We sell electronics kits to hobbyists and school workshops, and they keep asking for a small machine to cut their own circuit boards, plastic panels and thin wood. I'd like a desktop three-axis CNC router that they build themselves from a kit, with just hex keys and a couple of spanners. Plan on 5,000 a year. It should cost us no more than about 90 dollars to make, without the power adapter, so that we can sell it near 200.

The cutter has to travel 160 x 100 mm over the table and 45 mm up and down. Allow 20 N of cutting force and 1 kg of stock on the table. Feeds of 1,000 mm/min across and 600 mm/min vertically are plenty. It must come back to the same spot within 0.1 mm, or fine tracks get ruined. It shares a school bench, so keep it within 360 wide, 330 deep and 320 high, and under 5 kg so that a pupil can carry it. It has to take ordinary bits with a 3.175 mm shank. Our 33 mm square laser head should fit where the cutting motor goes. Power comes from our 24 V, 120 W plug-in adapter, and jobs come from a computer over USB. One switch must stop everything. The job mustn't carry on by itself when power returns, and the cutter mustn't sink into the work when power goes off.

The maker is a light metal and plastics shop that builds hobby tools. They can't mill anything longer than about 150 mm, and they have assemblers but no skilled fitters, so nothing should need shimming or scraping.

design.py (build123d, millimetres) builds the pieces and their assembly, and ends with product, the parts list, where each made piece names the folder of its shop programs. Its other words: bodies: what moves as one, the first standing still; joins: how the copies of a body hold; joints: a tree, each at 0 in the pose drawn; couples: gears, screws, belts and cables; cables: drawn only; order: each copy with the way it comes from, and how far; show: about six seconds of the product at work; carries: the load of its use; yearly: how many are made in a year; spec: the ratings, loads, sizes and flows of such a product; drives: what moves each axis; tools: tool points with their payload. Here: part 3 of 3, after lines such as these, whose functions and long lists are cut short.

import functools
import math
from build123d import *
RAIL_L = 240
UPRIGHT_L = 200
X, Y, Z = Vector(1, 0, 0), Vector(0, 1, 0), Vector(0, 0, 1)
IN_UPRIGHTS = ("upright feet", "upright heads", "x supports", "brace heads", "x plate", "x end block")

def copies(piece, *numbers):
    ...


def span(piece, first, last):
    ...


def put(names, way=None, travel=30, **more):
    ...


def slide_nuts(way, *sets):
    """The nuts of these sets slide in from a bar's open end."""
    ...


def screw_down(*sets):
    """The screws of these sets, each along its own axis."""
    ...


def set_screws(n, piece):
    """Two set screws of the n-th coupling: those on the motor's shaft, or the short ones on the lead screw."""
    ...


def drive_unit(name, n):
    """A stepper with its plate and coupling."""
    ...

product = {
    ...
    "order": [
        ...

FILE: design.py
        {"group": "top beam", "steps": [put("Cross member-4"), slide_nuts(X, "top beam", "board top"), put(span("Corner bracket", 9, 10), -Z), *screw_down("top beam")]},
        drive_unit("x drive", 1),
        drive_unit("y drive", 2),
        *[{"group": f"{axis.lower()} block", "steps": [put(f"{axis} end block-1"), put([f"End bearing outer ring-{n}", f"End bearing inner ring-{n}"], way, 10)]}
          for n, axis, way in ((1, "X", -X), (2, "Y", -Y))],
        {"group": "controller", "steps": [
            put("Controller-1"), put([*span("Lead socket", 1, 3), "Spindle socket-1", *span("Driver socket", 1, 6)], Y, 10), put(span("Driver module", 1, 3), Y, 10),
            put(span("Heat sink", 1, 3), Y, 10), *screw_down("board low", "board top"), put(span("Board spacer", 1, 4), -Y, 15)]},
        {"group": "stop button", "steps": [put("Stop plate-1"), put("Stop head-1", -Y), put("Stop contact-1", Y)]},
        put("Cross member-1"), slide_nuts(X, "front brackets", "front supports", "y end block", "stop plate"), put(span("Corner bracket", 1, 2), Y), *screw_down("front brackets"),
        put("Side rail-1", -X), put("Side rail-2", X), put("@rear member", Y, 60), slide_nuts(-Y, "rails", "brace toes"), *screw_down("rails"),
        put(span("Upright", 1, 2), Z, 40), slide_nuts(Z, *IN_UPRIGHTS), *screw_down("upright feet"),
        put(span("Brace", 1, 2), -Y), *screw_down("brace toes", "brace heads"),
        put("@table", Z, UPRIGHT_L + 10), *screw_down("front supports", "rear supports"),
        put("@y drive", Y, 50), *screw_down("y plate"), *set_screws(2, "Short set screw"), put("@y block", -Y, 40), *screw_down("y end block"),
        put("@low beam", Y, 40), put("@top beam", Y, 40), *screw_down("upright heads"),
        put("@head", -Y, RAIL_L), *screw_down("x supports"), put("@x drive", X, 50), *screw_down("x plate"), *set_screws(1, "Short set screw"), put("@x block", -X, 40), *screw_down("x end block"),
        put("@controller", Y),
        put("@stop button", -Y, 60), *screw_down("stop plate"),
        put([*span("Lead plug", 1, 3), "Spindle plug-1", *copies("Motor plug", 1, 3)], Y, 10), put(["Motor plug-2", *span("Blade receptacle", 1, 2)], Z, 10),
        put(["Beam tie-1", "Loom tie-1"], in_place="tied"),
    ],
    "show": [
        {"move": {"x": -60, "y": 60, "z": 8}, "seconds": 1},
        {"move": {"z": -20, "spindle": 1080}, "seconds": 0.8},
        {"move": {"x": 65, "spindle": 2880}, "seconds": 1.3},
        {"move": {"y": -10, "spindle": 4320}, "seconds": 1},
        {"move": {"x": -60, "spindle": 6120}, "seconds": 1.3},
        {"move": {"y": 60, "spindle": 7560}, "seconds": 1},
        {"move": {"x": 0, "y": 0, "z": 0, "spindle": 8640}, "seconds": 1},
    ],
    "carries": [{"on": ["Table-1"], "newtons": 10}],
    "spec": {"grams": 4700,
             "volts": 24, "watts": 120,
             "work": [{"drive": f"{axis} screw", "by": "motor", "out": axis, "travel": travel, "newtons": 20, "rated": 220} for axis, travel in (("x", 160), ("y", 100), ("z", 45))],
             "loads": [{"on": "Collet nut-1", "newtons": 20, "way": [0, 1, 0]}]},
}
